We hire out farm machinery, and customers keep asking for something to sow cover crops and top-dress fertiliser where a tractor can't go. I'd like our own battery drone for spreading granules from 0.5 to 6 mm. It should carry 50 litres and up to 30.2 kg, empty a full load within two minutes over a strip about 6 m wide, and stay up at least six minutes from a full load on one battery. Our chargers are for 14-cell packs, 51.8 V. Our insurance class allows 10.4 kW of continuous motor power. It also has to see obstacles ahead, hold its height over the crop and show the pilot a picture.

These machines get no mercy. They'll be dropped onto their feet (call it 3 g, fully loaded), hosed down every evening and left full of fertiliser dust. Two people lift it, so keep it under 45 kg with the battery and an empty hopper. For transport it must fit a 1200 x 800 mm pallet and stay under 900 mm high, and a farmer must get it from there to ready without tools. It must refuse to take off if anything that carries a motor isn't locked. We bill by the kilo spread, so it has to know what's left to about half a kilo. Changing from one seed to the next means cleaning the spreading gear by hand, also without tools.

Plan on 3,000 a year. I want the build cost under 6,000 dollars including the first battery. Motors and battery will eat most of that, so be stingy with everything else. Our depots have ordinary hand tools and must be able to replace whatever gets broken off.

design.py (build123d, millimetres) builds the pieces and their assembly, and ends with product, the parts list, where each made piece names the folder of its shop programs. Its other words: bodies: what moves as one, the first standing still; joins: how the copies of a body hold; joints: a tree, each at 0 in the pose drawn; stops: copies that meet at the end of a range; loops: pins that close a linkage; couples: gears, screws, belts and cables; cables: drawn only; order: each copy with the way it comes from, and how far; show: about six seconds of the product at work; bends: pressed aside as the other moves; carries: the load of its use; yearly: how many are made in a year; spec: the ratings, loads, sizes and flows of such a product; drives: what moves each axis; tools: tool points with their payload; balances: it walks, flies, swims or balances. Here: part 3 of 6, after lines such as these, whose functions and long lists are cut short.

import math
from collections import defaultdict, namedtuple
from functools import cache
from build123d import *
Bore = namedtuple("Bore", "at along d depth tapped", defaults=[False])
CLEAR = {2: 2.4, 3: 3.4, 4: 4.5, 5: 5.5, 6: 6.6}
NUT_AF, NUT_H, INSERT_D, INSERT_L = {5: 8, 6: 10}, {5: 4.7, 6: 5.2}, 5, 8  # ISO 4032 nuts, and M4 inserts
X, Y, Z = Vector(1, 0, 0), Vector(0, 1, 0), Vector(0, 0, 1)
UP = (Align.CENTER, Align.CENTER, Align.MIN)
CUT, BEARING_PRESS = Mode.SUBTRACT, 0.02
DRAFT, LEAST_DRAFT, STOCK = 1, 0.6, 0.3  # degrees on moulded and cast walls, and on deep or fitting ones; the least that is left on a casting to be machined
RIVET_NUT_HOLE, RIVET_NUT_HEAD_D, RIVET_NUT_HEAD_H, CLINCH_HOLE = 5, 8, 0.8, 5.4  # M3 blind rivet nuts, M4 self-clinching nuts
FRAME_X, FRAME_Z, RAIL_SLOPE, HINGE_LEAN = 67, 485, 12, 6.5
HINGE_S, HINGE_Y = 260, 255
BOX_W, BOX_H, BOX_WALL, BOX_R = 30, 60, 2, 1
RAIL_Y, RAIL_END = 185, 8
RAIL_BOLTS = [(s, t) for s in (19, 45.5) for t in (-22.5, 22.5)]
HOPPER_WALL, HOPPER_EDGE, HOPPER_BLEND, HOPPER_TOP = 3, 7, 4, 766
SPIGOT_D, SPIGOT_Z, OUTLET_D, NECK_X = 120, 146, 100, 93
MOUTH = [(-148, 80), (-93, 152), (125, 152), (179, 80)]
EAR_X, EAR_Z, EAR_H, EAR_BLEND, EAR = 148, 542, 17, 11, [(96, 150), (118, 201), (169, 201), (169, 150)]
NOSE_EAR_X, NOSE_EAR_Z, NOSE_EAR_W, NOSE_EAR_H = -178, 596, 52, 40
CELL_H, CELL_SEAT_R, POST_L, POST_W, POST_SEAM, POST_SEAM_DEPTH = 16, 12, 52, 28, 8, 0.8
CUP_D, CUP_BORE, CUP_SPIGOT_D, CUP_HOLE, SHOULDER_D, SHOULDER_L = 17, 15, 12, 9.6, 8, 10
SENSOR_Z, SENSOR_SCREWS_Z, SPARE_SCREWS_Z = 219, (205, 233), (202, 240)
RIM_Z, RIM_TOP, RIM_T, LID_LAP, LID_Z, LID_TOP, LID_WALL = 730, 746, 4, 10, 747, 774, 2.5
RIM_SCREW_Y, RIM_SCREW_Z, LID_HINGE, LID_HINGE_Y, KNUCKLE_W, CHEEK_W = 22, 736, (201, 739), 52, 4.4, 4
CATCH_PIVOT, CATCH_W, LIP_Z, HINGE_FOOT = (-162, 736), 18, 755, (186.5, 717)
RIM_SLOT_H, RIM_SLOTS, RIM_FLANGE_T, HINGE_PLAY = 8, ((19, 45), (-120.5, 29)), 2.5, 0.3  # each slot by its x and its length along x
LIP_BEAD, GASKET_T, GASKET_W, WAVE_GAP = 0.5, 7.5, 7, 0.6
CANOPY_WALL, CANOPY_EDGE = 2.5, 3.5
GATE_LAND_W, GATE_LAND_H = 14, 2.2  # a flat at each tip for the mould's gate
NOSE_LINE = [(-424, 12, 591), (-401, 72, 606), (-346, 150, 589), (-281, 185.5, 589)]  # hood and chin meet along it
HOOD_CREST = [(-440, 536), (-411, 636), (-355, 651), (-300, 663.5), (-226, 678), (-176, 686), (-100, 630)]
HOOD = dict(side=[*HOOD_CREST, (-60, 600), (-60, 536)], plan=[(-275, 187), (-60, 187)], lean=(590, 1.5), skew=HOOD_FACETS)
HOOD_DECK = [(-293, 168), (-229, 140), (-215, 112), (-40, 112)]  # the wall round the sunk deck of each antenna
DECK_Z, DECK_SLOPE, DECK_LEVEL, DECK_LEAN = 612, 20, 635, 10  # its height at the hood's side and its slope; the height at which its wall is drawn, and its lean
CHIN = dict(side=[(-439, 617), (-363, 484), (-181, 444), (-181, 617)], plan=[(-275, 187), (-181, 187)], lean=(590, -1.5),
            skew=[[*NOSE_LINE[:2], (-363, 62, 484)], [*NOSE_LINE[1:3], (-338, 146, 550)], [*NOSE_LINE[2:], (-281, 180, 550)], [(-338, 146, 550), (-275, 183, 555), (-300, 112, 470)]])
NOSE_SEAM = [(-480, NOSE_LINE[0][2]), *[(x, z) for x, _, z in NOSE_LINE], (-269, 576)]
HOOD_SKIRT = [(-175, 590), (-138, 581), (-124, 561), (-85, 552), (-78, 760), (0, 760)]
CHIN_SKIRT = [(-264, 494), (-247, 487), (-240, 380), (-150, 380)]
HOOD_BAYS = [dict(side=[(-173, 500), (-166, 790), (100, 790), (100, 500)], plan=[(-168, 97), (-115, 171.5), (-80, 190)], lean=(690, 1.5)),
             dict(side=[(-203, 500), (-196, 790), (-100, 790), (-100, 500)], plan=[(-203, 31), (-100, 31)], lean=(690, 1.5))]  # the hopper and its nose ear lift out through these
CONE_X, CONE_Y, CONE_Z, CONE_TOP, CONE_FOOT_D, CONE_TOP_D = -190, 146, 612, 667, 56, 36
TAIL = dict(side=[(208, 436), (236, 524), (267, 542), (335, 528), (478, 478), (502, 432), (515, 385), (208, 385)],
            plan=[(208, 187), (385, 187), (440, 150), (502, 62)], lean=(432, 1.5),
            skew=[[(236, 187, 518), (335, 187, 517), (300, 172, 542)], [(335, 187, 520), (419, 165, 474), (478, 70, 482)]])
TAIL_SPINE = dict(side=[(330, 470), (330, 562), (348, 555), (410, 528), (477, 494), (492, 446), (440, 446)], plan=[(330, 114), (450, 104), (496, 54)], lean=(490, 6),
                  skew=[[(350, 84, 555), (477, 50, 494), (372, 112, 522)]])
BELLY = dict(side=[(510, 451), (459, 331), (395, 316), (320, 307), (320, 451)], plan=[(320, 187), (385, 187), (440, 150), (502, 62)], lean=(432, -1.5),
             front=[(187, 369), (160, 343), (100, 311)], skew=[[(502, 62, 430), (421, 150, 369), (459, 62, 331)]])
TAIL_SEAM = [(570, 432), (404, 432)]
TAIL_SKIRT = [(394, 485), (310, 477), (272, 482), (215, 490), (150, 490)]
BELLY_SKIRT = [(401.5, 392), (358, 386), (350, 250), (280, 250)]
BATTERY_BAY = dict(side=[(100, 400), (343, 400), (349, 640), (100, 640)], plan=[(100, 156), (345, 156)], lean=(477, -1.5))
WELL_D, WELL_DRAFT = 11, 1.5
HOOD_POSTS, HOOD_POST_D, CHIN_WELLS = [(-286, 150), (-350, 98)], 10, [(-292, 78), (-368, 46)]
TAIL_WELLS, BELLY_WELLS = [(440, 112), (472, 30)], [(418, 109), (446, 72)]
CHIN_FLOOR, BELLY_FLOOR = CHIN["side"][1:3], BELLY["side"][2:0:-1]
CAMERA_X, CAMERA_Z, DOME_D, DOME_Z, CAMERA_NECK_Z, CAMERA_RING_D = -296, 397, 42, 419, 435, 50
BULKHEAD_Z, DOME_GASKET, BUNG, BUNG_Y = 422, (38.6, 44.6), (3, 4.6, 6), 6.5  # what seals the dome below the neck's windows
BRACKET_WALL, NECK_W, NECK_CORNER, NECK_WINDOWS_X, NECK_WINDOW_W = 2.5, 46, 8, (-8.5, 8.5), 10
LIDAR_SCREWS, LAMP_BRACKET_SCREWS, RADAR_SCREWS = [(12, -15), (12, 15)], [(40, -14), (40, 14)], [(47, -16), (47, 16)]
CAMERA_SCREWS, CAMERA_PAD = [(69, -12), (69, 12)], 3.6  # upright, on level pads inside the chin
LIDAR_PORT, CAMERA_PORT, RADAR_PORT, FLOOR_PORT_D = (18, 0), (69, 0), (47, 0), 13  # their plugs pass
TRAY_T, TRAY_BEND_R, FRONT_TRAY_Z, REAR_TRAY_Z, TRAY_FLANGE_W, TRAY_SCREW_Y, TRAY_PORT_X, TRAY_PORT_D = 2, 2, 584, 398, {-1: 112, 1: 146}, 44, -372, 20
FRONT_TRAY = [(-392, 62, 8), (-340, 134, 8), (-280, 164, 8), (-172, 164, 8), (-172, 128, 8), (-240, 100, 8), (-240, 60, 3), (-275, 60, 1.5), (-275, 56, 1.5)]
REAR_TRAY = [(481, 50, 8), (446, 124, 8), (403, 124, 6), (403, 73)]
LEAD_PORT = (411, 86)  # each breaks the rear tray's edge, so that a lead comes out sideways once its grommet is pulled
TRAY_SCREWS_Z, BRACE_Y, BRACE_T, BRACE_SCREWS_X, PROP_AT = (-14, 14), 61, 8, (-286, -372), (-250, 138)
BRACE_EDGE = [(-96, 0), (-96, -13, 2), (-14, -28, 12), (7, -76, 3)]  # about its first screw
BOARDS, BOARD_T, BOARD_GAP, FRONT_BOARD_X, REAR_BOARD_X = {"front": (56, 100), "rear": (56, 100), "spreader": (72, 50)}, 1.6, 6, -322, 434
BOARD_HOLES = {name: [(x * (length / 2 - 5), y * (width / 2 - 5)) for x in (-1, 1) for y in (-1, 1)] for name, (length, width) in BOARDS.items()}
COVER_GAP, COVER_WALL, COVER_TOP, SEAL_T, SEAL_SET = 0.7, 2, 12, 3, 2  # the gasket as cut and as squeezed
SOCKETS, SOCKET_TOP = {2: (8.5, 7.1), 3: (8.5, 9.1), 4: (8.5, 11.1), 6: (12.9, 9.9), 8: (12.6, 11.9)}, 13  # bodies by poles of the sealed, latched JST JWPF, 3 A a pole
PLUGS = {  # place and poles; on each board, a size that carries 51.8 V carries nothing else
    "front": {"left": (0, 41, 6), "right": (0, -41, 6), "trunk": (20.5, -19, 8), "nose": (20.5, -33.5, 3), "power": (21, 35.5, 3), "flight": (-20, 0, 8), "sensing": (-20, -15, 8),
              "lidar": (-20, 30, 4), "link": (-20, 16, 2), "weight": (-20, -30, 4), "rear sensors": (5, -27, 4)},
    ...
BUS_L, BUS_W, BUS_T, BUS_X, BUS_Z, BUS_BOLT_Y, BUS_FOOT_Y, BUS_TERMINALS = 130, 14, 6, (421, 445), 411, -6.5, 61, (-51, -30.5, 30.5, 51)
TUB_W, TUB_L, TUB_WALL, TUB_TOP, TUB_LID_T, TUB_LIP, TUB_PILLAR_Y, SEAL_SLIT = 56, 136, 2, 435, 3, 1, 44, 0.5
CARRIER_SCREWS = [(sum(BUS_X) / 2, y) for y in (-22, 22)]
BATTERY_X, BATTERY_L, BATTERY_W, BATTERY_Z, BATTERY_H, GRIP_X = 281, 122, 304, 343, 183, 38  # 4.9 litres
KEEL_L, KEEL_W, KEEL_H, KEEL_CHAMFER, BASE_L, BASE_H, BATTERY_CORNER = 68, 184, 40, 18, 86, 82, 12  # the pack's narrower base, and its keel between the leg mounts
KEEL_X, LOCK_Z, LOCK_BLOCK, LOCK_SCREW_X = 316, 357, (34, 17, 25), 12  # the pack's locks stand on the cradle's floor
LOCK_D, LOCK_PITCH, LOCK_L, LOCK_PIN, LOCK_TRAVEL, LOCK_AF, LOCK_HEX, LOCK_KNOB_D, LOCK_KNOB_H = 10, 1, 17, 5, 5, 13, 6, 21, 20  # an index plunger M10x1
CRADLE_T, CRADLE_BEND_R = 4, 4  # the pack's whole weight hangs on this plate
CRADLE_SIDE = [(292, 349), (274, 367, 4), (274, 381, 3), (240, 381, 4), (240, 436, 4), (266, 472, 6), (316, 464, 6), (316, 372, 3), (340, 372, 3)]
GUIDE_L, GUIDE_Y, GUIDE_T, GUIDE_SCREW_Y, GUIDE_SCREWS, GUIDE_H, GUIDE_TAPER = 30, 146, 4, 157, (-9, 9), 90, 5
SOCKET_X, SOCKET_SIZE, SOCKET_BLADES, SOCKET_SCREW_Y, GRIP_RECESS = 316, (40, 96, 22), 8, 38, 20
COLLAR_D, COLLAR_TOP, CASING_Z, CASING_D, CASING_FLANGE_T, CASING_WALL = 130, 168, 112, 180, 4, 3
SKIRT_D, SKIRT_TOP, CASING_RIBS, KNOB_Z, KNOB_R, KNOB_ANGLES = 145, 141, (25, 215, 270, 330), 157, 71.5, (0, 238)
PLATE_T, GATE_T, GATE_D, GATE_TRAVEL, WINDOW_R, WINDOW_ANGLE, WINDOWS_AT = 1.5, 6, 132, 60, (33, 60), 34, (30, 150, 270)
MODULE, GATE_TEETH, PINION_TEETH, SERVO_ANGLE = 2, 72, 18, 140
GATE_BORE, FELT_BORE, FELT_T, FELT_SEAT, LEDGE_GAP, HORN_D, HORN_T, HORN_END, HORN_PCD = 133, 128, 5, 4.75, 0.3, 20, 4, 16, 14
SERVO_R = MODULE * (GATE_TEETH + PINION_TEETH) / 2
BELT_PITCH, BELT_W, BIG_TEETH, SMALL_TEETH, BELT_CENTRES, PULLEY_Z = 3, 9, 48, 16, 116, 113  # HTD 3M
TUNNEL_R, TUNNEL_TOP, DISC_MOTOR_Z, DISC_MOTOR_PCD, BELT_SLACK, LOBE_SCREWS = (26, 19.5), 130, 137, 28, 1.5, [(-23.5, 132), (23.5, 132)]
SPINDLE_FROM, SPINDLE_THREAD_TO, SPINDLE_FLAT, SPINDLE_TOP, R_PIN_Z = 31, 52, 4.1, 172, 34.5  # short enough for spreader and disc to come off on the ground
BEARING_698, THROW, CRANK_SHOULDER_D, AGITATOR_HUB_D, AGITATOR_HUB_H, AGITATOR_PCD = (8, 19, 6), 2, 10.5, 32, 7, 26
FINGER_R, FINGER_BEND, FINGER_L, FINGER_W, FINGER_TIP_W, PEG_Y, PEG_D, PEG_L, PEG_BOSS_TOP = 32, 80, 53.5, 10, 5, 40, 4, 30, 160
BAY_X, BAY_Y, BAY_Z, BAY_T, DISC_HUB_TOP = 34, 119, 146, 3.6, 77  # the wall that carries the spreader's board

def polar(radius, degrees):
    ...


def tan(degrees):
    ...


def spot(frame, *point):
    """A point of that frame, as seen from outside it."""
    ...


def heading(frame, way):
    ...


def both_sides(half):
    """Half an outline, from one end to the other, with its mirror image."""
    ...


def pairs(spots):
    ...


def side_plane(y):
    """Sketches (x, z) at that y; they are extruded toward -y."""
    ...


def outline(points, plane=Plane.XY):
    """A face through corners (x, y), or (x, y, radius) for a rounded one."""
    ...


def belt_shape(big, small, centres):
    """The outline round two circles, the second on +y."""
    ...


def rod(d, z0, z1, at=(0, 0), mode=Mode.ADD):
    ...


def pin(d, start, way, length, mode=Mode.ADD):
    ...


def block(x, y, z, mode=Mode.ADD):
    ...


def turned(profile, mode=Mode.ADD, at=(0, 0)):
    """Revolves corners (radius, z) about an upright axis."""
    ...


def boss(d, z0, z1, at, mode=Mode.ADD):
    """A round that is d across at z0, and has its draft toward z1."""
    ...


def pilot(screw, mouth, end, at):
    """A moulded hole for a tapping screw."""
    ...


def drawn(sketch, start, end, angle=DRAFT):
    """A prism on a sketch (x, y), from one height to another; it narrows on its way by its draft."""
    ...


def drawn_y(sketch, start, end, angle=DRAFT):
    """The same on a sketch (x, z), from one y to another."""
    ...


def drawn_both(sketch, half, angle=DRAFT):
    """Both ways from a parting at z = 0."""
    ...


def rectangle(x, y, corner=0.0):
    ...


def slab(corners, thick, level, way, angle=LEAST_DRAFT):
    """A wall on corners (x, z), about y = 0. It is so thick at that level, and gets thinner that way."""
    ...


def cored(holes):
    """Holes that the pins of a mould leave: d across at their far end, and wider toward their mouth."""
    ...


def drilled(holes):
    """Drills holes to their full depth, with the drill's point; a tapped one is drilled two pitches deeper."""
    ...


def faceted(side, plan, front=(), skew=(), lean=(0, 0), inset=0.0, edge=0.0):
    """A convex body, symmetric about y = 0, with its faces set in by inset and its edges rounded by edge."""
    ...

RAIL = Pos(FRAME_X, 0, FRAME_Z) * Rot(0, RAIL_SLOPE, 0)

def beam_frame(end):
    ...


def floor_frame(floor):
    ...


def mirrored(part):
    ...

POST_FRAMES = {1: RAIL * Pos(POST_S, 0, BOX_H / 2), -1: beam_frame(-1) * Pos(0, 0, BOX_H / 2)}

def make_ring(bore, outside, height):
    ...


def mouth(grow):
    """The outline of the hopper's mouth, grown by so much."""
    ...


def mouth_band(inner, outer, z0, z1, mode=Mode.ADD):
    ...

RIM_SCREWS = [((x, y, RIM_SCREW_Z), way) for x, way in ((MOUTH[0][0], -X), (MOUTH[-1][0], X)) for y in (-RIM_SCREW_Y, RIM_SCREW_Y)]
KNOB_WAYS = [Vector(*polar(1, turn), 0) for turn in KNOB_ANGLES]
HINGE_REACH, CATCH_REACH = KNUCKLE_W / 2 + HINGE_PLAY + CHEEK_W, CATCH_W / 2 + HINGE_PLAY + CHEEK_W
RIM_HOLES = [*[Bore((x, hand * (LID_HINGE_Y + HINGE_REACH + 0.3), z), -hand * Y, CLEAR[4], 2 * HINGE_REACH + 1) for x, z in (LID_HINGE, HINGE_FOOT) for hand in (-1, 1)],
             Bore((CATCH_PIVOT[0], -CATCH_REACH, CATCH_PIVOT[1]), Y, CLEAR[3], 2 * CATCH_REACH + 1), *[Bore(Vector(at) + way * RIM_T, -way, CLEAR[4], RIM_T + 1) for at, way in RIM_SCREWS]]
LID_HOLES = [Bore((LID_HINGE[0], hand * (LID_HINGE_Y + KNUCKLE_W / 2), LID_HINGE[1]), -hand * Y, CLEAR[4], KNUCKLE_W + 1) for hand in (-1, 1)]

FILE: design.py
def rim_cheeks(hinge, catch):
    """Four walls on the first outline, and two on the second."""
    spots = [hand * LID_HINGE_Y + way * (HINGE_REACH - CHEEK_W / 2) for hand in (-1, 1) for way in (-1, 1)]
    return [*[Pos(0, y, 0) * slab(hinge, CHEEK_W, LID_HINGE[1], -1) for y in spots], *[Pos(0, hand * (CATCH_REACH - CHEEK_W / 2), 0) * slab(catch, CHEEK_W, CATCH_PIVOT[1], -1) for hand in (-1, 1)]]


def rim_slots(hand):
    """The fingers of one slide."""
    fingers = [Pos(x, RIM_Z + RIM_SLOT_H) * rectangle((-length / 2 - 1, length / 2 + 1), (-RIM_SLOT_H / 2 - 1, RIM_SLOT_H / 2 + 1), RIM_SLOT_H / 2 + 0.9) for x, length in RIM_SLOTS]
    return [drawn_y(finger, hand * (y + 95), hand * (y - 25), LEAST_DRAFT) for finger, y in zip(fingers, (MOUTH[1][1], 116))]


@cache
def rim_moulding():
    (hx, hz), (cx, cz), front, back, lean = LID_HINGE, CATCH_PIVOT, MOUTH[0][0], MOUTH[-1][0], tan(LEAST_DRAFT)
    foot, gap = HINGE_FOOT[1] - 6, 1 + (RIM_TOP - RIM_Z) * lean
    with BuildPart() as rim:
        add(drawn(mouth(RIM_T + (RIM_TOP - RIM_SCREW_Z) * lean), RIM_TOP, RIM_Z, LEAST_DRAFT))
        mouth_band(None, LID_LAP, RIM_TOP - RIM_FLANGE_T, RIM_TOP)
        block((cx, front - RIM_T - 0.1), (-CATCH_REACH + CHEEK_W / 2, CATCH_REACH - CHEEK_W / 2), (RIM_TOP - RIM_FLANGE_T, RIM_TOP), CUT)
        add(rim_cheeks([(back + 2, RIM_TOP), (hx + 7, RIM_TOP, 6), (hx + 6.8, hz - 7, 6), (back + 13, hz - 16), (back + 12.5, foot, 5), (back + 2, foot), (back + 1.2, RIM_Z)],
                       [(front - 2, RIM_TOP), (front - LID_LAP, RIM_TOP), (cx - 4.6, cz + 4, 3), (cx - 4.4, RIM_Z, 3), (front - 2, RIM_Z)]))
        add(drawn(mouth(gap), RIM_TOP, RIM_Z, LEAST_DRAFT), mode=CUT)
        for (x, y, z), way in RIM_SCREWS:  # only these pads touch the hopper
            add(drawn(rectangle((x, x + way.X * 2.5), (y - 5.5, y + 5.5)), RIM_Z, z + 6, LEAST_DRAFT))
        for hand in (-1, 1):
            add(rim_slots(hand), mode=CUT)
    return rim.part


@cache
def make_lid_rim():
    with BuildPart() as rim:
        add(rim_moulding())
        drilled(RIM_HOLES)
    return rim.part


@cache
def lid_moulding():
    (hx, hz), back, front = LID_HINGE, MOUTH[-1][0] + LID_LAP, MOUTH[0][0] - LID_LAP
    knuckle = [(back - 2, LID_TOP - 3), (back + 3, LID_TOP - 3), (hx + 6.2, LID_Z), (hx + 6, hz - 5.5, 5.5), (hx - 5.8, hz - 5.5, 5.5), (hx - 6, LID_Z), (back - 2, LID_Z)]
    lip = [(CATCH_PIVOT[0] + x, LIP_Z + z) for x, z in ((1, 0), (-1, LIP_BEAD), (-2, LIP_BEAD - 0.4), (-2.2, LID_Z - LIP_Z))]  # its edge rises to a bead
    with BuildPart() as lid:
        add(drawn(mouth(LID_LAP), LID_Z, LID_TOP))
        fillet(lid.edges().group_by(Axis.Z)[-1], 4)
        with BuildPart(mode=CUT) as room:
            add(drawn(mouth(LID_LAP - LID_WALL), LID_Z, LID_TOP - LID_WALL))
            fillet(room.edges().group_by(Axis.Z)[-1], 4 - LID_WALL)
        for x, y in (*[((x - 0.8, x + 0.8), (-115, 115)) for x in (-60, 15, 90)], ((-115, 145), (-0.8, 0.8))):  # ribs
            add(drawn(rectangle(x, y), LID_TOP - LID_WALL, LID_TOP - 11))
        for hand in (-1, 1):
            add(Pos(0, hand * LID_HINGE_Y, 0) * (slab(knuckle, KNUCKLE_W, LID_Z, 1) & slab(knuckle, KNUCKLE_W, LID_Z, -1)))
        add(slab([(front + 1, LIP_Z), *lip, (front + 1, LID_Z)], CATCH_W, LID_Z, 1, DRAFT))
        add(drawn(rectangle((front - 3.9, front), (LID_WALL - CATCH_W / 2, CATCH_W / 2 - LID_WALL), 0.8), LID_Z, LIP_Z - LID_WALL), mode=CUT)
    return lid.part


@cache
def make_lid():
    with BuildPart() as lid:
        add(lid_moulding())
        drilled(LID_HOLES)
    return lid.part


@cache
def make_lid_gasket():
    """As cut from soft polyurethane foam, 8 kPa at 25%; the shut lid squeezes it by 2, with about 60 N in all."""
    with BuildPart() as gasket:
        mouth_band(-HOPPER_EDGE - 2 - GASKET_W, -HOPPER_EDGE - 2, 0, GASKET_T)
    return gasket.part


CATCH_TAB = (-16, -11.5)


@cache
def make_lid_catch():
    """About its pivot: the hook above, with a ramp that draws the lid down and a nose that drops in behind the lip's bead, and the thumb tab below."""
    hook, (x, z) = LIP_Z - CATCH_PIVOT[1], CATCH_TAB
    with BuildSketch() as side:
        add(outline([(-1, hook + LIP_BEAD), (1, hook), (3.4, hook + 1.6), (3.4, hook + 4), (-7.2, hook + 4.6, 2), (-7.2, 6), (-3.5, -4), (-9, z + 1.5, 3), (x, z + 1.5, 0.8), (x, z - 1.5, 0.8), (-7, z - 1.5, 5),
                     (2, -3), (-3, 7), (-3, hook + LIP_BEAD)]))
        Circle(4.5)
    with BuildPart() as catch:
        add(Plane.XZ * drawn_both(side.sketch, CATCH_W / 2, LEAST_DRAFT))
        cored([Bore((0, hand * CATCH_W / 2, 0), -hand * Y, CLEAR[3] - 0.1, CATCH_W / 2) for hand in (-1, 1)])
    return catch.part


@cache
def make_load_cell():
    """A cell for push and pull, with an M6 stud below and an M6 hole above."""
    with BuildPart() as cell:
        turned([(0, -10), (3, -10), (3, 0), (7, 0), (7, 2), (4.5, 3), (4.5, 5), (7, 6), (7.5, 11), (10.5, 13), (10.5, CELL_H - 1), (8.8, CELL_H), (3, CELL_H), (3, CELL_H - 12), (0, CELL_H - 12)])
    return cell.part


def cup_outside(height):
    r, spigot = CUP_D / 2 + 0.045, CUP_SPIGOT_D / 2 + 0.045
    return [(spigot - 0.5, 0.2), (spigot, 0.7), (spigot, HOPPER_WALL), (r - 0.5, HOPPER_WALL), (r, HOPPER_WALL + 0.5), (r, height)]


def cup_inside(height):
    return [(CUP_BORE / 2 + 0.4, height), (CUP_BORE / 2, height - 0.4), (CUP_BORE / 2, SHOULDER_L - 0.2), (CUP_HOLE / 2, SHOULDER_L - 0.2)]


def cup(height):
    """Pressed through both walls of an ear. A shoulder screw keeps it on the load cell, with 0.2 of lift and 0.8 all round for the hopper to grow."""
    with BuildPart() as sleeve:
        turned([*cup_outside(height), *cup_inside(height), (CUP_HOLE / 2, 0.2)])
    return sleeve.part


@cache
def make_ear_cup():
    return cup(EAR_H)


@cache
def make_nose_cup():
    return cup(NOSE_EAR_H)


@cache
def make_level_sensor():
    with BuildPart() as sensor:
        block((0, 6), (-14, 14), (-19, 19))
        block((6, 14), (-12, 12), (-9, 9))
        with Locations(Pos(12, 0, -7) * Rot(0, 50, 0)):
            Box(16, 20, 27, align=UP)
        for z in SENSOR_SCREWS_Z:
            pin(CLEAR[4], (0, 0, z - SENSOR_Z), X, 6, CUT)
            pin(8, (6, 0, z - SENSOR_Z), X, 40, CUT)
    return sensor.part


# ---- Canopies: each is a shell of its body, trimmed to its side of the parting, with wells or posts that reach the tray

def hood_deck(hand, inset):
    """What is sunk out of the hood round one antenna."""
    (x0, y0), (x1, y1) = HOOD_DECK[:2]
    side = HOOD["plan"][0][1]
    with BuildSketch() as plan:
        add(outline([(2 * x0 - x1, 2 * y0 - y1), *[(x, y, 8) for x, y in HOOD_DECK[1:-1]], HOOD_DECK[-1], (HOOD_DECK[-1][0], 240), (2 * x0 - x1, 240)]))
        offset(amount=inset + (HOOD_CREST[-2][1] - DECK_LEVEL) * tan(DECK_LEAN), kind=Kind.INTERSECTION)
    with BuildPart() as deck:
        add(drawn(plan.sketch, HOOD_CREST[-2][1], DECK_Z - 15, DECK_LEAN))
        split(bisect_by=Plane((0, side, DECK_Z), z_dir=(0, *polar(1, 90 - DECK_SLOPE))).offset(-inset), keep=Keep.TOP)
    return deck.part if hand > 0 else mirrored(deck.part)


@cache
def canopy_body(name, inset=0.0):
    with BuildPart() as body:
        for facets in {"hood": (HOOD,), "chin": (CHIN,), "tail": (TAIL, TAIL_SPINE), "belly": (BELLY,)}[name]:
            add(faceted(**facets, inset=inset, edge=CANOPY_EDGE - inset))
        for hand in (-1, 1) * (name == "hood"):
            add(hood_deck(hand, inset), mode=CUT)
            turned([(0, CONE_Z - 6), (CONE_FOOT_D / 2 + 1 - inset, CONE_Z - 6), (CONE_TOP_D / 2 - inset, CONE_TOP - inset, 4 - inset), (0, CONE_TOP - inset)], at=(CONE_X, hand * CONE_Y))
        if name == "tail":
            add(faceted(**BATTERY_BAY, inset=-inset, edge=2 + inset), mode=CUT)
    return body.part


@cache
def canopy_side(name):
    """All that lies on the canopy's side of its parting."""
    corners = {"hood": NOSE_SEAM + HOOD_SKIRT + [(-480, 760)], "chin": NOSE_SEAM + CHIN_SKIRT + [(-150, 370), (-480, 370)],
               "tail": TAIL_SEAM + TAIL_SKIRT + [(150, 620), (570, 620)], "belly": TAIL_SEAM + BELLY_SKIRT + [(280, 240), (570, 240)]}[name]
    with BuildPart() as side:
        extrude(outline(corners, Plane.XZ), 260, both=True)
        for bay in HOOD_BAYS * (name == "hood"):
            add(faceted(**bay), mode=CUT)
    return side.part


# The wells of each canopy, the face of the tray that they stand on, and the way they open
WELLS = {"hood": ([], FRONT_TRAY_Z + TRAY_T, 1), "chin": (CHIN_WELLS, FRONT_TRAY_Z, -1), "tail": (TAIL_WELLS, REAR_TRAY_Z + TRAY_T, 1), "belly": (BELLY_WELLS, REAR_TRAY_Z, -1)}
FLOORS = {"chin": floor_frame(CHIN_FLOOR), "belly": floor_frame(BELLY_FLOOR)}
FLOOR_PORTS = {"chin": [LIDAR_PORT, CAMERA_PORT], "belly": [RADAR_PORT]}
FLOOR_HOLES = {name: [Bore(spot(FLOORS[name], *at, 0), heading(FLOORS[name], Z), CLEAR[3], CANOPY_WALL + 0.5) for at in spots]  # drilled square to the floor, after moulding
               for name, spots in (("chin", LIDAR_SCREWS + LAMP_BRACKET_SCREWS), ("belly", RADAR_SCREWS))}


def canopy_wells(name, inset=0.0):
    spots, seat, way = WELLS[name]
    floor, r = seat + way * (CANOPY_WALL - inset), WELL_D / 2 + inset
    with BuildPart() as wells:
        for at in pairs(spots):
            turned([(0, floor), (r, floor), (r + 140 * tan(WELL_DRAFT), floor + way * 140), (0, floor + way * 140)], at=at)
    return wells.part


def hood_posts():
    """The front hood stands on these, and is screwed from under the tray into their inserts."""
    seat = FRONT_TRAY_Z + TRAY_T
    with BuildPart() as posts:
        for at in pairs(HOOD_POSTS):
            boss(HOOD_POST_D + 2 * 60 * tan(DRAFT), seat + 60, seat, at)
            rod(INSERT_D, seat, seat + INSERT_L, at, CUT)
            boss(INSERT_D - 0.2, seat + INSERT_L, seat + 60, at, CUT)
    return posts.part


def canopy_tip(name):
    """(x, z) where the parting crosses the middle."""
    return (NOSE_LINE[0][0] - 0.3, NOSE_SEAM[0][1]) if name in ("hood", "chin") else (TAIL["plan"][-1][0] + 0.3, TAIL_SEAM[0][1])


@cache
def canopy(name):
    (spots, seat, way), (tip, seam) = WELLS[name], canopy_tip(name)
    with BuildPart() as shell:
        add(canopy_body(name))
        add(canopy_body(name, CANOPY_WALL), mode=CUT)
        block((tip, tip - math.copysign(2.1, tip)), (-GATE_LAND_W / 2, GATE_LAND_W / 2), (seam, seam + way * GATE_LAND_H))
        add(canopy_side(name), mode=Mode.INTERSECT)
        with BuildPart():
            add(canopy_wells(name, CANOPY_WALL) if spots else hood_posts())
            add(canopy_body(name, CANOPY_WALL / 2), mode=Mode.INTERSECT)
        if spots:
            add(canopy_wells(name), mode=CUT)
        for at in pairs(spots):
            rod(4.6, seat - 4, seat + 4, at, CUT)
        for x, y, z in (spot(FLOORS[name], *at, 0) for at in CAMERA_SCREWS * (name == "chin")):
            boss(7.5, z + 1.3, z + CAMERA_PAD, (x, y))
            cored([Bore((x, y, z + CAMERA_PAD), -Z, CLEAR[3], CAMERA_PAD + 1)])
        for at in FLOOR_PORTS.get(name, ()):
            x, y, z = spot(FLOORS[name], *at, CANOPY_WALL / 2)
            rod(FLOOR_PORT_D, z - 4, z + 4, (x, y), CUT)
    return shell.part


def lower_canopy(name):
    with BuildPart() as shell:
        add(canopy(name))
        drilled(FLOOR_HOLES[name])
    return shell.part


@cache
def make_front_hood():
    return canopy("hood")


@cache
def make_front_chin():
    return lower_canopy("chin")


@cache
def make_rear_hood():
    return canopy("tail")


@cache
def make_rear_belly():
    return lower_canopy("belly")


# ---- Sensors. For all but the camera's parts, z = 0 is the outside of the canopy's floor.

@cache
def make_lidar():
    with BuildPart() as lidar:
        with Locations((11, 0, -14)):
            Box(30, 46, 28)
        fillet(lidar.edges().filter_by(Axis.X), 3)
        for y in (-11, 11):
            pin(16, (-4, y, -14), X, 2, CUT)
            block((1, 20), (y * 2, y * 3), (-23, -5), CUT)
        for at in LIDAR_SCREWS:
            rod(3, -7, 0, at, CUT)
    return lidar.part


LAMP_EYE = Bore((36.5, -22, -40), Y, 3.4, 45)


@cache
def lamp_bracket_moulding():
    """Two cheeks for a work lamp, behind the lidar."""
    with BuildPart() as bracket:
        add(drawn(rectangle((27, 54), (-22, 22)), 0, -9, LEAST_DRAFT))
        add(drawn(rectangle((27, 30.4), (-22, 22)), 0, -26, LEAST_DRAFT))
        for hand in (-1, 1):
            add(Pos(0, hand * 20.2, 0) * slab([(27, 0), (53, 0), (53, -8), (39, -50, 4), (31, -43, 3), (27 + 26 * tan(LEAST_DRAFT), -26)], 3.6, 0, -1))
        add(drawn(rectangle((30.4, 51.5), (-18.8, 18.8), 1), 0, BRACKET_WALL - 9), mode=CUT)
        for at in LAMP_BRACKET_SCREWS:
            boss(6.4, BRACKET_WALL - 9, 0, at)
            pilot(2.9, 0, -8, at)
    return bracket.part


@cache
def make_lamp_bracket():
    with BuildPart() as bracket:
        add(lamp_bracket_moulding())
        drilled([LAMP_EYE])
    return bracket.part


DOME_SCREWS = [polar(CAMERA_RING_D / 2, 90 * k + 45) for k in range(4)]
CAMERA = Pos(CAMERA_X, 0, 0)
TILT_Y, TILT_SEAT_TOP = 11, CAMERA_Z + 8
NECK_Z, CAMERA_FLOOR = BULKHEAD_Z + BRACKET_WALL, CAMERA.inverse() * FLOORS["chin"]
CAMERA_SEATS = [spot(CAMERA_FLOOR, *at, 0) for at in CAMERA_SCREWS]


def camera_neck(inset=0.0):
    """From the camera's plate up to the chin."""
    skirt = NECK_W - 2 * (CAMERA_NECK_Z - NECK_Z) * tan(DRAFT)
    with BuildPart() as neck:
        for z, length, width in ((NECK_Z, NECK_W, NECK_W), (CAMERA_NECK_Z, skirt, skirt), (CAMERA_NECK_Z + 16, 32, 42), (CAMERA_NECK_Z + 42, 27, 40)):
            with BuildSketch(Plane.XY.offset(z)):
                RectangleRounded(length - 2 * inset, width - 2 * inset, NECK_CORNER - inset)
        loft(ruled=True)
        split(bisect_by=Plane(CAMERA_FLOOR).offset(-inset), keep=Keep.BOTTOM)
    return neck.part


@cache
def make_camera_bracket():
    """About the dome's axis: a bell with two windows in each side, through which it drains."""
    top = CAMERA_NECK_Z + 42
    with BuildPart() as room:
        add(camera_neck(BRACKET_WALL))
        for x, y in DOME_SCREWS:
            add(Rot(0, 0, math.degrees(math.atan2(y, x))) * drawn(rectangle((CAMERA_RING_D / 2 - 3.5, 40), (-3.5, 3.5), 3), top, NECK_Z, LEAST_DRAFT), mode=CUT)
        for x, y, z in CAMERA_SEATS:
            boss(6.6, z, z - 9, (x, y), CUT)
    with BuildPart() as bracket:
        add(camera_neck())
        add(room.part, mode=CUT)
        for x in NECK_WINDOWS_X:
            add(drawn(rectangle((x - NECK_WINDOW_W / 2, x + NECK_WINDOW_W / 2), (-NECK_W, NECK_W)), NECK_Z, CAMERA_NECK_Z - 1), mode=CUT)
        for at in DOME_SCREWS:
            pilot(2.2, NECK_Z, NECK_Z + 14, at)
        for x, y, z in CAMERA_SEATS:
            pilot(2.9, z + 1, z - 7.5, (x, y))
        rod(FLOOR_PORT_D, CAMERA_NECK_Z + 20, top, tuple(spot(CAMERA_FLOOR, *CAMERA_PORT, 0))[:2], CUT)
    return bracket.part


@cache
def make_camera_plate():
    """Closes the dome; an arm hangs from it and carries the tilt motor."""
    lean = (BULKHEAD_Z - CAMERA_Z + 6) * tan(DRAFT)
    with BuildPart() as plate:
        extrude(Pos(0, 0, BULKHEAD_Z) * rectangle((-NECK_W / 2, NECK_W / 2), (-NECK_W / 2, NECK_W / 2), NECK_CORNER), BRACKET_WALL)
        rod(CAMERA_RING_D, DOME_Z, BULKHEAD_Z)
        for at in DOME_SCREWS:
            rod(7, DOME_Z, BULKHEAD_Z, at)
            rod(2.6, DOME_Z, NECK_Z, at, CUT)
        rod(CAMERA_RING_D - 14, DOME_Z, BULKHEAD_Z, mode=CUT)
        add(Pos(0, 0, DOME_Z) * make_ring(DOME_GASKET[0] - 0.4, DOME_GASKET[1] + 0.4, SEAL_SET), mode=CUT)
        boss(BUNG[1] + 4, NECK_Z, BULKHEAD_Z + BUNG[2], (0, BUNG_Y))
        rod(BUNG[1], BULKHEAD_Z, BULKHEAD_Z + BUNG[2], (0, BUNG_Y), CUT)
        with BuildPart():
            extrude(outline([(-6 - lean, BULKHEAD_Z), (6 + lean, BULKHEAD_Z), (6, CAMERA_Z - 6, 4), (-6, CAMERA_Z - 6, 4)], side_plane(TILT_Y + 4)), 5)
            back = [(TILT_Y + 3 + (z - CAMERA_Z) * tan(DRAFT), z) for z in (BULKHEAD_Z, CAMERA_Z - 6)]
            extrude(outline([(TILT_Y, TILT_SEAT_TOP), (TILT_Y - 0.3, BULKHEAD_Z), *back, (TILT_Y, CAMERA_Z - 6)], Plane.YZ), 10, both=True, mode=Mode.INTERSECT)
        for x in (-3.5, 3.5):
            pin(CLEAR[2], (x, TILT_Y, CAMERA_Z), Y, 4, CUT)
    return plate.part


@cache
def make_camera_dome():
    r, lean = DOME_D / 2, (DOME_Z - CAMERA_Z + DOME_D / 2) * tan(LEAST_DRAFT)
    with BuildPart() as dome:
        turned([(0, CAMERA_Z - r), (r - lean, CAMERA_Z - r, r - 0.5), (r, DOME_Z - 2), (CAMERA_RING_D / 2, DOME_Z - 2), (CAMERA_RING_D / 2, DOME_Z), (0, DOME_Z)])
        for at in DOME_SCREWS:
            rod(7, DOME_Z - 2, DOME_Z, at)
            rod(2.6, DOME_Z - 2, DOME_Z, at, CUT)
        turned([(0, CAMERA_Z - r + 1.5), (r - 1.5 - lean, CAMERA_Z - r + 1.5, r - 2), (r - 1.5, DOME_Z), (0, DOME_Z)], CUT)
    return dome.part


def make_dome_gasket():
    """As cut from closed-cell foam; the dome's flange squeezes it by a third."""
    return make_ring(*DOME_GASKET, SEAL_T)


@cache
def make_tilt_motor():
    with BuildPart() as motor:
        pin(15, (0, TILT_Y, 0), -Y, 5)
        pin(4.1, (0, TILT_Y - 5, 0), Y, 2, CUT)
        for x in (-3.5, 3.5):
            pin(2, (x, TILT_Y, 0), -Y, 3.5, CUT)
    return motor.part


@cache
def make_camera():
    with BuildPart() as camera:
        block((-8.5, 8.5), (-9, TILT_Y - 5.3), (-7, 12))
        fillet(camera.edges().filter_by(Axis.Y), 3)
        rod(13, -14.5, -7, (0, -1.5))
        rod(9, -14.5, -14, (0, -1.5), CUT)
        pin(4, (0, TILT_Y - 6, 0), Y, 3)
    return camera.part


RADAR_DROP = 25


def radar_body(inset=0.0):
    """A deep box for the sensor, and a shallow one before it; both narrow downward."""
    sides = ([(29.5, 6), (66, 6), (65.4, -RADAR_DROP), (30.1, -RADAR_DROP)], [(-2.7, 6), (50, 6), (50, -22.7), (9, -13)])
    with BuildPart() as body:
        add([faceted(side, [(0, 24), (66, 24)], lean=(0, -DRAFT), inset=inset) for side in sides])
        split(bisect_by=Plane.XY, keep=Keep.BOTTOM)
    return body.part


@cache
def make_radar_bracket():
    with BuildPart() as bracket:
        add(radar_body())
        add(radar_body(BRACKET_WALL), mode=CUT)
        for at in RADAR_SCREWS:
            boss(8, BRACKET_WALL - RADAR_DROP, 0, at)
            cored([Bore((*at, 0), -Z, CLEAR[3], RADAR_DROP)])
        rod(FLOOR_PORT_D, -RADAR_DROP, 0, RADAR_PORT, CUT)
    return bracket.part


@cache
def make_height_sensor():
    with BuildPart() as sensor:
        with Locations((48, 0, -RADAR_DROP - 13)):
            Box(34, 48, 26)
        fillet(sensor.edges().filter_by(Axis.Y).group_by(Axis.Z)[0], 3)
        for y in (-11, 11):
            rod(16, -RADAR_DROP - 26, -RADAR_DROP - 24, (48, y), CUT)
            block((39, 61), (y * 2.1, y * 3), (-RADAR_DROP - 22, -RADAR_DROP - 4), CUT)
        for at in RADAR_SCREWS:
            rod(3, -RADAR_DROP - 10, -RADAR_DROP, at, CUT)
    return sensor.part


# ---- Electrics

TRAY_BEND = 90 - HINGE_LEAN
TRAY_SETBACK = (TRAY_BEND_R + TRAY_T) * tan(TRAY_BEND / 2)
TRAY_PORTS = {-1: [(TRAY_PORT_X, 0)], 1: pairs([LEAD_PORT])}


def tray_frame(end):
    """At the outer corner of the bend: x away from the cross beam, z toward the flange."""
    face, z = spot(beam_frame(end), end * BOX_W / 2, 0, 0), REAR_TRAY_Z if end > 0 else FRONT_TRAY_Z + TRAY_T
    return Pos(face.X - (z - face.Z) * tan(HINGE_LEAN), 0, z) * Rot(0, 90 - 90 * end, 0)


def tray_plan(end):
    local = lambda x, y, *more: (end * (x - tray_frame(end).position.X), y, *more)
    board = [local((REAR_BOARD_X if end > 0 else FRONT_BOARD_X) + x, y, 4.2) for x, y in BOARD_HOLES["rear" if end > 0 else "front"]]
    wells = [local(*at, CLINCH_HOLE) for at in pairs(TAIL_WELLS + BELLY_WELLS if end > 0 else CHIN_WELLS)]
    more = [local(*at, CLINCH_HOLE) for at in CARRIER_SCREWS] if end > 0 else [local(*at, CLEAR[5]) for at in pairs([(CONE_X, CONE_Y)])]
    more += [local(*at, TRAY_PORT_D) for at in TRAY_PORTS[end]]
    more += [local(*at, CLEAR[4]) for at in pairs([*[(x, BRACE_Y) for x in BRACE_SCREWS_X], PROP_AT, *HOOD_POSTS]) if end < 0]
    with BuildSketch() as plan:
        add(outline(both_sides([*[local(*corner) for corner in (REAR_TRAY if end > 0 else FRONT_TRAY)], (TRAY_SETBACK, TRAY_FLANGE_W[end] / 2)])))
        for x, y, d in board + wells + more:
            with Locations((x, y)):
                Circle(d / 2, mode=CUT)
    return plan.sketch


def tray_flange(end):
    """The flange, flat: x from the end of the bend."""
    middle = (spot(beam_frame(end), end * BOX_W / 2, 0, 0) - tray_frame(end).position).length - TRAY_SETBACK
    with BuildSketch() as flange:
        add(outline(both_sides([(0, TRAY_FLANGE_W[end] / 2), (middle + 24, TRAY_FLANGE_W[end] / 2, 5)])))
        with Locations((middle, 0)), GridLocations(2 * TRAY_SCREWS_Z[1], 2 * TRAY_SCREW_Y, 2, 2):
            Circle(CLEAR[4] / 2, mode=CUT)
    return flange.sketch


def bend(start, width, angle, thick=TRAY_T, radius=TRAY_BEND_R):
    """The bend of a sheet that comes along -x, with its underside on z = 0, and turns up at start."""
    with BuildPart() as corner:
        with BuildSketch(Plane.YZ.offset(start)):
            Rectangle(width, thick, align=(Align.CENTER, Align.MIN))
        revolve(axis=Axis((start, 0, radius + thick), Y), revolution_arc=angle)
    return corner.part

def tray(end):
    up = Vector(*polar(1, 90 + HINGE_LEAN))
    up = Vector(up.X, 0, up.Y)
    with BuildPart() as sheet:
        extrude(tray_plan(end), TRAY_T)
        add(bend(TRAY_SETBACK, TRAY_FLANGE_W[end], TRAY_BEND))
        extrude(Plane(up * TRAY_SETBACK, x_dir=up, z_dir=Y.cross(up)) * tray_flange(end), TRAY_T)
    return sheet.part


@cache
def make_front_tray():
    return tray(-1)


@cache
def make_rear_tray():
    return tray(1)


BRACE_AT = Pos(BRACE_SCREWS_X[0], 0, FRONT_TRAY_Z)
BEAM_IN_BRACE = BRACE_AT.inverse() * beam_frame(-1)
BRACE_HOLES = [*[Bore(spot(BEAM_IN_BRACE, -BOX_W / 2, 0, z), heading(BEAM_IN_BRACE, -X), 4, 11.5, True) for z in TRAY_SCREWS_Z], *[Bore((x - BRACE_SCREWS_X[0], 0, 0), -Z, 4, 9.5, True) for x in BRACE_SCREWS_X]]


@cache
def make_tray_brace():
    """Carries the nose of the front tray from the face of the cross beam."""
    foot, top = (spot(BEAM_IN_BRACE, -BOX_W / 2, 0, z) for z in (-22, BOX_H / 2))
    with BuildPart() as brace:
        extrude(outline([*BRACE_EDGE, (foot.X, foot.Z), (top.X, top.Z), (top.X - 4, 0)], side_plane(BRACE_T / 2)), BRACE_T)
        drilled(BRACE_HOLES)
    return brace.part


REST_FOOT = Plane(POST_FRAMES[-1]).shift_origin(Plane(POST_FRAMES[-1]).intersect(Axis((PROP_AT[0], 0, 0), Z)))


@cache
def make_wing_rest():
    """Stands on the cross beam, under the tray's wing that carries an antenna."""
    with BuildPart() as rest:
        boss(9.5, FRONT_TRAY_Z - 20, FRONT_TRAY_Z, (PROP_AT[0], 0))
        split(bisect_by=REST_FOOT, keep=Keep.TOP)
        extrude(REST_FOOT * rectangle((-10, 10), (-7, 7), 2), BRACKET_WALL, dir=Z)
        pilot(4.2, FRONT_TRAY_Z, FRONT_TRAY_Z - 24, (PROP_AT[0], 0))
    return rest.part


CRADLE_Y, CRADLE_BEND = RAIL_Y - BOX_W / 2, CRADLE_BEND_R + CRADLE_T
CRADLE_Z, LOCK_Y = BATTERY_Z - CRADLE_T, KEEL_W / 2 + 1 + LOCK_BLOCK[1]
CRADLE_HOLES = [Bore((*at, CRADLE_Z), Z, CLEAR[4], CRADLE_T + 1) for at in pairs([(KEEL_X + x, GUIDE_SCREW_Y) for x in GUIDE_SCREWS])]  # for the guides, drilled after bending


def cradle_floor():
    with BuildSketch() as floor:
        add(outline(both_sides([(CRADLE_SIDE[0][0], CRADLE_Y - CRADLE_BEND), (CRADLE_SIDE[-1][0], CRADLE_Y - CRADLE_BEND)])))
        locks = [(KEEL_X + x, LOCK_Y - LOCK_BLOCK[1] / 2) for x in (-LOCK_SCREW_X, LOCK_SCREW_X)]
        with Locations(*pairs([*locks, (SOCKET_X, SOCKET_SCREW_Y)])):
            Circle(CLEAR[4] / 2, mode=CUT)
        with Locations(*pairs([(KEEL_X, (LOCK_Y + GUIDE_Y) / 2)])):  # for a finger under each lock's knob
            RectangleRounded(26, 30, 8, mode=CUT)
    return floor.sketch


def cradle_side():
    """(x, z) of a side wall, which shares the bolts of the rear fork."""
    with BuildSketch() as side:
        add(outline([(CRADLE_SIDE[0][0], CRADLE_Z + CRADLE_BEND), *CRADLE_SIDE, (CRADLE_SIDE[-1][0], CRADLE_Z + CRADLE_BEND)]))
        with Locations(*[tuple(spot(RAIL, HINGE_S - s, 0, t))[::2] for s, t in RAIL_BOLTS]):
            Circle(3, mode=CUT)
    return side.sketch


@cache
def make_battery_cradle():
    x0, x1 = CRADLE_SIDE[0][0], CRADLE_SIDE[-1][0]
    with BuildPart() as cradle:
        extrude(Pos(0, 0, CRADLE_Z) * cradle_floor(), CRADLE_T)
        add(Pos((x0 + x1) / 2, 0, CRADLE_Z) * Rot(0, 0, -90) * bend(CRADLE_BEND - CRADLE_Y, x1 - x0, 90, CRADLE_T, CRADLE_BEND_R))
        extrude(side_plane(CRADLE_Y) * cradle_side(), CRADLE_T)
        mirror(about=Plane.XZ)
        drilled(CRADLE_HOLES)
    return cradle.part


@cache
def make_battery_guide():
    """Stands in the groove at the battery's +y end, and leads it onto the socket."""
    y, lean = GUIDE_Y + 0.3, GUIDE_H * tan(LEAST_DRAFT)
    side = both_sides([(0, GUIDE_L / 2), (GUIDE_H - 3 * GUIDE_TAPER, GUIDE_L / 2 - lean), (GUIDE_H, GUIDE_L / 2 - GUIDE_TAPER)])
    with BuildPart() as guide:
        add(Pos(0, y + GUIDE_T / 2, 0) * slab([(x, z) for z, x in side], GUIDE_T, 0, 1))
        add(drawn(rectangle((-GUIDE_L / 2, GUIDE_L / 2), (y + 1, CRADLE_Y - CRADLE_BEND)), 0, 3, LEAST_DRAFT))
        for x in GUIDE_SCREWS:
            add(Pos(x, 0, 0) * Rot(0, 0, 90) * slab([(y + 2, 0), (GUIDE_SCREW_Y, 0), (GUIDE_SCREW_Y - 1, 12), (y + 2, GUIDE_H - 20)], 3.4, 0, 1))
            boss(8.8, 0, 14, (x, GUIDE_SCREW_Y))
            pilot(4.2, 0, 12, (x, GUIDE_SCREW_Y))
    return guide.part


LOCK_THREAD = Bore((0, 0, 0), -Z, LOCK_D, LOCK_BLOCK[1] + 1, True)
LOCK_SCREW_HOLES = [Bore((x, BATTERY_Z - LOCK_Z, -LOCK_BLOCK[1] / 2), Y, 4, 10, True) for x in (-LOCK_SCREW_X, LOCK_SCREW_X)]


@cache
def make_lock_block():
    """About its plunger, with y up; it carries that right up to the pack's keel."""
    length, thick, high = LOCK_BLOCK
    with BuildPart() as lock:
        block((-length / 2, length / 2), (BATTERY_Z - LOCK_Z, BATTERY_Z - LOCK_Z + high), (-thick, 0))
        rod(LOCK_D, -thick, 0, mode=CUT)
        drilled(LOCK_SCREW_HOLES)
    return lock.part


@cache
def make_pack_lock():
    with BuildPart() as body:
        turned([(0, 0), (LOCK_D / 2, 0), (LOCK_D / 2, 0.6 - LOCK_L), (LOCK_D / 2 - 0.6, -LOCK_L), (0, -LOCK_L)])
        with BuildSketch():
            RegularPolygon(LOCK_AF / 2, 6, major_radius=False)
        extrude(amount=LOCK_HEX)
        rod(LOCK_PIN + 0.06, -LOCK_L, LOCK_HEX, mode=CUT)
    return body.part


@cache
def make_pack_lock_pin():
    """Sprung into the pack's end; pulled and given a quarter turn, it stays out while the pack is changed."""
    r, knob, tip, low = LOCK_PIN / 2, LOCK_KNOB_D / 2, -LOCK_L - LOCK_TRAVEL, LOCK_HEX + 0.3
    with BuildPart() as plunger:
        turned([(0, tip), (r - 0.4, tip), (r, tip + 0.4), (r, low), (6.5, low), (6.5, low + 7, 6), (knob, low + 11.5, 2), (knob, low + 15.5, 2), (6, low + LOCK_KNOB_H, 6), (0, low + LOCK_KNOB_H)])
    return plunger.part


BATTERY_BACK = BATTERY_L / 2
BATTERY_SIDE = [(BATTERY_BACK - KEEL_L + KEEL_CHAMFER, 0, 3), (BATTERY_BACK, 0, 3), (BATTERY_BACK, BATTERY_H, 3), (24 - BATTERY_BACK, BATTERY_H, 6), (-BATTERY_BACK, BATTERY_H - 49, 6), (-BATTERY_BACK, BASE_H, 3),
                (BATTERY_BACK - BASE_L, BASE_H), (BATTERY_BACK - BASE_L, KEEL_H, 3), (BATTERY_BACK - KEEL_L, KEEL_H, 3), (BATTERY_BACK - KEEL_L, KEEL_CHAMFER + 2, 3)]


@cache
def make_battery():
    """It has room for 3.5 litres of cells, and 0.7 for protection, fuse and plug. Each end has a groove for its guide, and each end of its keel an eye for its lock."""
    groove, end, socket, (length, width, height) = KEEL_X - BATTERY_X, BATTERY_W / 2, SOCKET_X - BATTERY_X, SOCKET_SIZE
    with BuildPart() as battery:
        extrude(outline(BATTERY_SIDE, side_plane(end)), BATTERY_W)
        for hand in (-1, 1):
            block((groove - GUIDE_L / 2 - 0.3, groove + GUIDE_L / 2 + 0.3), (hand * GUIDE_Y, hand * BATTERY_W), (0, BATTERY_H), CUT)
            extrude(outline([(BATTERY_BACK - BATTERY_CORNER + 3, hand * end), (BATTERY_BACK, hand * end), (BATTERY_BACK, hand * (end - BATTERY_CORNER))]), BATTERY_H, mode=CUT)
            block((-BATTERY_L, BATTERY_L), (hand * KEEL_W / 2, hand * BATTERY_W), (0, KEEL_H), CUT)
            pin(LOCK_PIN + 0.5, (groove, hand * KEEL_W / 2, LOCK_Z - BATTERY_Z), -hand * Y, LOCK_TRAVEL + 1, CUT)
        block((socket - length / 2 - 0.3, BATTERY_L), (-width / 2 - 0.3, width / 2 + 0.3), (0, height), CUT)
        block((GRIP_X - 28, GRIP_X + 19), (-43, 43), (BATTERY_H - GRIP_RECESS, BATTERY_H), CUT)  # room for a gloved hand under the handle
        with Locations(*[(-14, y, BATTERY_H - 0.5) for y in (-18, -6, 6, 18)]):  # charge lamps
            Cylinder(2.5, 1, align=UP, mode=CUT)
        add(Pos(GRIP_X, 0, BATTERY_H) * make_battery_handle(), mode=CUT)
    return battery.part


@cache
def make_battery_handle():
    with BuildPart() as handle:
        half = [(19, 52, 8), (0, 60), (-3, 60), (-3, 63), (-6, 63), (-6, 45), (-3, 45), (-3, 48), (0, 48), (11, 44, 4)]  # its feet are let into the case
        extrude(outline([(y, z, *r) for z, y, *r in both_sides(half)], Plane.YZ), 6, both=True)
    return handle.part


@cache
def make_battery_socket():
    length, width, height = SOCKET_SIZE
    with BuildPart() as socket:
        Box(length, width, height, align=UP)
        with GridLocations(1, 7, 1, SOCKET_BLADES):
            with Locations((0, 0, height - 10)):
                Box(26, 2, 10, align=UP, mode=CUT)
        for y in (-SOCKET_SCREW_Y, SOCKET_SCREW_Y):
            rod(4, 0, 10, (0, y), CUT)
    return socket.part


BUS_HOLES = [*[Bore((0, y, BUS_T), -Z, 5, BUS_T + 1, True) for y in BUS_TERMINALS], Bore((0, BUS_BOLT_Y, BUS_T), -Z, CLEAR[6], BUS_T),
             *[Bore((0, y, BUS_T), -Z, CLEAR[3], BUS_T) for y in (-BUS_FOOT_Y, BUS_FOOT_Y)]]
BUS_BARS = [Pos(BUS_X[0], 0, BUS_Z), Pos(BUS_X[1], 0, BUS_Z) * Rot(0, 0, 180)]  # plus and minus
TUB = Pos(sum(BUS_X) / 2, 0, REAR_TRAY_Z + TRAY_T)
TUB_PILLARS, TUB_LID_Z = pairs([(TUB.position.X, TUB_PILLAR_Y)]), TUB_TOP + SEAL_SET
Lug = namedtuple("Lug", "wire width palm hole reach")
LUG_H, MOTOR_LUG, BATTERY_LUG, FEED_LUG = 15, Lug(5.5, 11, 1.5, 5.3, 11), Lug(11, 14, 3, 6.4, 13), Lug(3, 9, 0.8, 5.3, 11)
# Each fuse with its leads' diameter, and their terminals on the plus and on the minus bar
FEEDS = {"Spreader fuse": (3, 3, 0), "Flight fuse": (2, 0, 3), "Feed fuse": (2, 2, 2)}
FEED_TERMINALS = [BUS_TERMINALS[k] for _, k, _ in FEEDS.values()]
MOTOR_EYES = {y: Pos(0, y, BUS_T) * Rot(0, 0, -math.copysign(90, y)) for y in BUS_TERMINALS}
BATTERY_EYE = Pos(0, BUS_BOLT_Y, BUS_T) * Rot(0, 0, 90)


def feed_eye(fuse, bar):
    """A feed's lug lies on a motor lug, and points away from the other bar."""
    return Pos(0, BUS_TERMINALS[FEEDS[fuse][1 + bar]], BUS_T + MOTOR_LUG.palm) * Rot(0, 0, 180)


def bus_leads():
    """Where each lead rises from its lug, (x, y), and its diameter."""
    for bar, frame in enumerate(BUS_BARS):
        eyes = [*[(MOTOR_LUG, eye, MOTOR_LUG.wire) for eye in MOTOR_EYES.values()], (BATTERY_LUG, BATTERY_EYE, BATTERY_LUG.wire), *[(FEED_LUG, feed_eye(fuse, bar), FEEDS[fuse][0]) for fuse in FEEDS]]
        for lug, eye, d in eyes:
            yield tuple(spot(frame * eye, lug.reach, 0, 0))[:2], d


@cache
def make_bus_bar():
    with BuildPart() as bar:
        block((-BUS_W / 2, BUS_W / 2), (-BUS_L / 2, BUS_L / 2), (0, BUS_T))
        drilled(BUS_HOLES)
    return bar.part


def tub_plan(z, inset=0.0):
    with BuildSketch(Plane.XY.offset(z)) as plan:
        with Locations((TUB.position.X, 0)):
            RectangleRounded(TUB_W - 2 * inset, TUB_L - 2 * inset, 2 + TUB_WALL - inset)
    return plan.sketch


@cache
def make_bus_carrier():
    """A tub that holds the two bars apart and off the tray, and keeps the nut of each pack lead's screw from turning."""
    base, floor = TUB.position.Z, TUB.position.Z + TUB_WALL
    with BuildPart() as carrier:
        add(drawn(tub_plan(0), TUB_TOP, base, LEAST_DRAFT))
        with BuildPart(mode=CUT):
            add(drawn(tub_plan(0, TUB_WALL), TUB_TOP, floor, LEAST_DRAFT))
            for bar in BUS_BARS:
                for y in (-BUS_FOOT_Y, BUS_FOOT_Y):
                    boss(7.2, floor, BUS_Z, tuple(spot(bar, 0, y, 0))[:2], CUT)
                boss(15.5, floor, BUS_Z, tuple(spot(bar, 0, BUS_BOLT_Y, 0))[:2], CUT)
        for bar in BUS_BARS:
            for y in (-BUS_FOOT_Y, BUS_FOOT_Y):
                pilot(2.9, BUS_Z, floor, tuple(spot(bar, 0, y, 0))[:2])
            boss(7.5, BUS_Z, floor, tuple(spot(bar, 0, BUS_BOLT_Y, 0))[:2], CUT)
            add(bar * Pos(0, BUS_BOLT_Y) * drawn(outline([polar(6.1, 60 * k) for k in range(6)]), 0, -5.3), mode=CUT)
        for at in TUB_PILLARS:  # cored from below
            boss(8, floor, TUB_LID_Z, at)
            boss(4.4, base, TUB_LID_Z - 13, at, CUT)
            pilot(2.9, TUB_LID_Z, TUB_LID_Z - 11, at)
        for at in CARRIER_SCREWS:
            rod(CLEAR[4], base, floor, at, CUT)
    return carrier.part


def lead_ways(play, slit=None):
    """A hole round each lead, and its way out to the nearer side."""
    with BuildSketch() as ways:
        for (x, y), d in bus_leads():
            with Locations((x, y)):
                Circle((d + play) / 2)
                Rectangle(TUB_W / 2, slit or d + play, align=(Align.MIN if x > TUB.position.X else Align.MAX, Align.CENTER))
    return ways.sketch


@cache
def make_bus_seal():
    """As cut from closed-cell foam. The leads are pushed in through its slits, and the lid squeezes it onto the tub's rim by a third."""
    with BuildPart() as seal:
        with BuildSketch():
            add(tub_plan(0, -TUB_LIP))
            add(lead_ways(0, SEAL_SLIT), mode=CUT)
            with Locations(*TUB_PILLARS):
                Circle(3.6, mode=CUT)
        extrude(amount=SEAL_T)
    return seal.part


@cache
def make_bus_lid():
    """A comb, which comes off with all leads in place."""
    with BuildPart() as lid:
        with BuildSketch():
            add(tub_plan(0, -TUB_LIP))
            add(lead_ways(1), mode=CUT)
            with Locations(*TUB_PILLARS):
                Circle(CLEAR[3] / 2, mode=CUT)
        extrude(amount=TUB_LID_T)
    return lid.part


def fuse_seat(fuse):
    """On its lead, just above the lid."""
    x, y, _ = spot(BUS_BARS[0] * feed_eye(fuse, 0), FEED_LUG.reach, 0, 0)
    return Pos(x, y, TUB_LID_Z + TUB_LID_T + 4)


def make_fuse_holder(fuse):
    return make_ring(FEEDS[fuse][0], FUSE_D, FUSE_L)


@cache
def make_lug(lug):
    with BuildPart() as terminal:
        with BuildSketch():
            Circle(lug.width / 2)
            Rectangle(lug.reach, lug.wire + 2, align=(Align.MIN, Align.CENTER))
            Circle(lug.hole / 2, mode=CUT)
        extrude(amount=lug.palm)
        rod(lug.wire + 2, 0, LUG_H, (lug.reach, 0))
        rod(lug.wire, 4, LUG_H, (lug.reach, 0), CUT)
    return terminal.part


@cache
def make_board(name):
    with BuildPart() as board:
        with BuildSketch():
            Rectangle(*BOARDS[name])
            with Locations(*BOARD_HOLES[name]):
                Circle(1.6, mode=CUT)
        extrude(amount=BOARD_T)
    return board.part


def make_front_board():
    return make_board("front")


def make_rear_board():
    return make_board("rear")


def make_spreader_board():
    return make_board("spreader")


def round_board(name, grow, z=0.0):
    """The board's outline, grown from the inside of its cover."""
    with BuildSketch(Plane.XY.offset(z)) as plan:
        RectangleRounded(*[size + 2 * (COVER_GAP + grow) for size in BOARDS[name]], 1.5 + grow)
    return plan.sketch


COVER_RIM = SEAL_SET - BOARD_GAP


def board_cover(name):
    """Its pillars stand on the board, which sets the gasket's squeeze. A bead of silicone seals each socket in its window"""
    ceiling = COVER_TOP - COVER_WALL
    with BuildPart() as cover:
        add(drawn(round_board(name, COVER_WALL), COVER_RIM, COVER_TOP))
        fillet(cover.edges().group_by(Axis.Z)[-1], 1.5)
        add(drawn(round_board(name, 0), COVER_RIM, ceiling), mode=CUT)
        for at in BOARD_HOLES[name]:
            boss(7.2, ceiling, BOARD_T, at)
            cored([Bore((*at, BOARD_T), Z, CLEAR[3], COVER_TOP - BOARD_T)])
        with BuildSketch():
            for x, y, poles in PLUGS[name].values():
                with Locations((x, y)):
                    Rectangle(*[size + 1.2 for size in SOCKETS[poles]])
        extrude(amount=COVER_TOP, mode=CUT)
    return cover.part


@cache
def make_front_cover():
    return board_cover("front")


@cache
def make_rear_cover():
    return board_cover("rear")


@cache
def make_spreader_cover():
    return board_cover("spreader")


def cover_gasket(name):
    """As cut from closed-cell foam; the cover squeezes it by a third."""
    with BuildPart() as gasket:
        extrude(round_board(name, COVER_WALL + 0.5) - round_board(name, -0.5), SEAL_T)
    return gasket.part


@cache
def make_cover_gasket():
    return cover_gasket("front")


@cache
def make_spreader_gasket():
    return cover_gasket("spreader")


PLUG_D, PLUG_L, FUSE_D, FUSE_L = 9, 30, 10, 34


@cache
def make_arm_plug():
    """About the middle of the mated pair; it passes the grommets on its lead."""
    with BuildPart() as plug:
        turned([(MOTOR_LUG.wire / 2, -PLUG_L / 2), (PLUG_D / 2, -PLUG_L / 2, 1), (PLUG_D / 2, -4), (3.6, -4), (3.6, 4), (MOTOR_LUG.wire / 2, 4)])
    return plug.part


@cache
def make_arm_socket():
    with BuildPart() as socket:
        turned([(MOTOR_LUG.wire / 2, PLUG_L / 2), (PLUG_D / 2, PLUG_L / 2, 1), (PLUG_D / 2, -4), (3.6, -4), (3.6, 4), (MOTOR_LUG.wire / 2, 4)])
    return socket.part


@cache
def make_case(length, width, height, corner=4):
    with BuildPart() as case:
        with BuildSketch():
            RectangleRounded(length, width, corner)
        extrude(amount=height)
    return case.part


PAD = (56, 44, 3)


def make_damping_pad():
    return make_case(*PAD)


@cache
def make_antenna():
    with BuildPart() as antenna:
        turned([(2.5, 0), (14, 0), (14, 20), (12, 74, 4), (0, 74), (0, 10), (2.5, 10)])
    return antenna.part


# ---- Spreader, about its axis and at its height

PLATE_Z, CRANK_Z = CASING_Z - PLATE_T, SPINDLE_TOP - BEARING_698[2]
AGITATOR_TOP = CRANK_Z + AGITATOR_HUB_H + TRAY_T
PEG_Z = AGITATOR_TOP + 1 - PEG_L
BAY = Plane((BAY_X + BOARD_GAP, BAY_Y, BAY_Z), x_dir=Y, z_dir=X).location
PINION_AT = polar(SERVO_R, SERVO_ANGLE)
SERVO_EAR_T, SERVO_SPLINE_D, HORN_SCREWS = 2.5, 5.9, [polar(HORN_PCD / 2, 90 * k) for k in range(4)]
DISC_MOTOR_SCREWS = [(x, BELT_CENTRES + y) for x, y in (polar(DISC_MOTOR_PCD / 2, 90 * k) for k in range(4))]


def tunnel(wall=0):
    return belt_shape(TUNNEL_R[0] + wall, TUNNEL_R[1] + wall, BELT_CENTRES)


def casing_outline():
    """What casing and fixed plate share: the flange, and lobes for the motor and the servo."""
    with BuildSketch() as plan:
        Circle(CASING_D / 2)
        add(outline([(-30, 60), (BAY_X - 1, 60), (BAY_X - 1, BELT_CENTRES + 24, 4), (-30, BELT_CENTRES + 24, 10)]))
        with Locations(Rot(0, 0, SERVO_ANGLE) * Pos(SERVO_R, -10)):
            RectangleRounded(46, 66, 12)
    return plan.sketch


KNOB_NUT_R, KNOB_HOLES = KNOB_R - CASING_WALL, [Bore(way * KNOB_R + Z * KNOB_Z, -way, CLEAR[5], KNOB_R - SPIGOT_D / 2 + 1) for way in KNOB_WAYS]
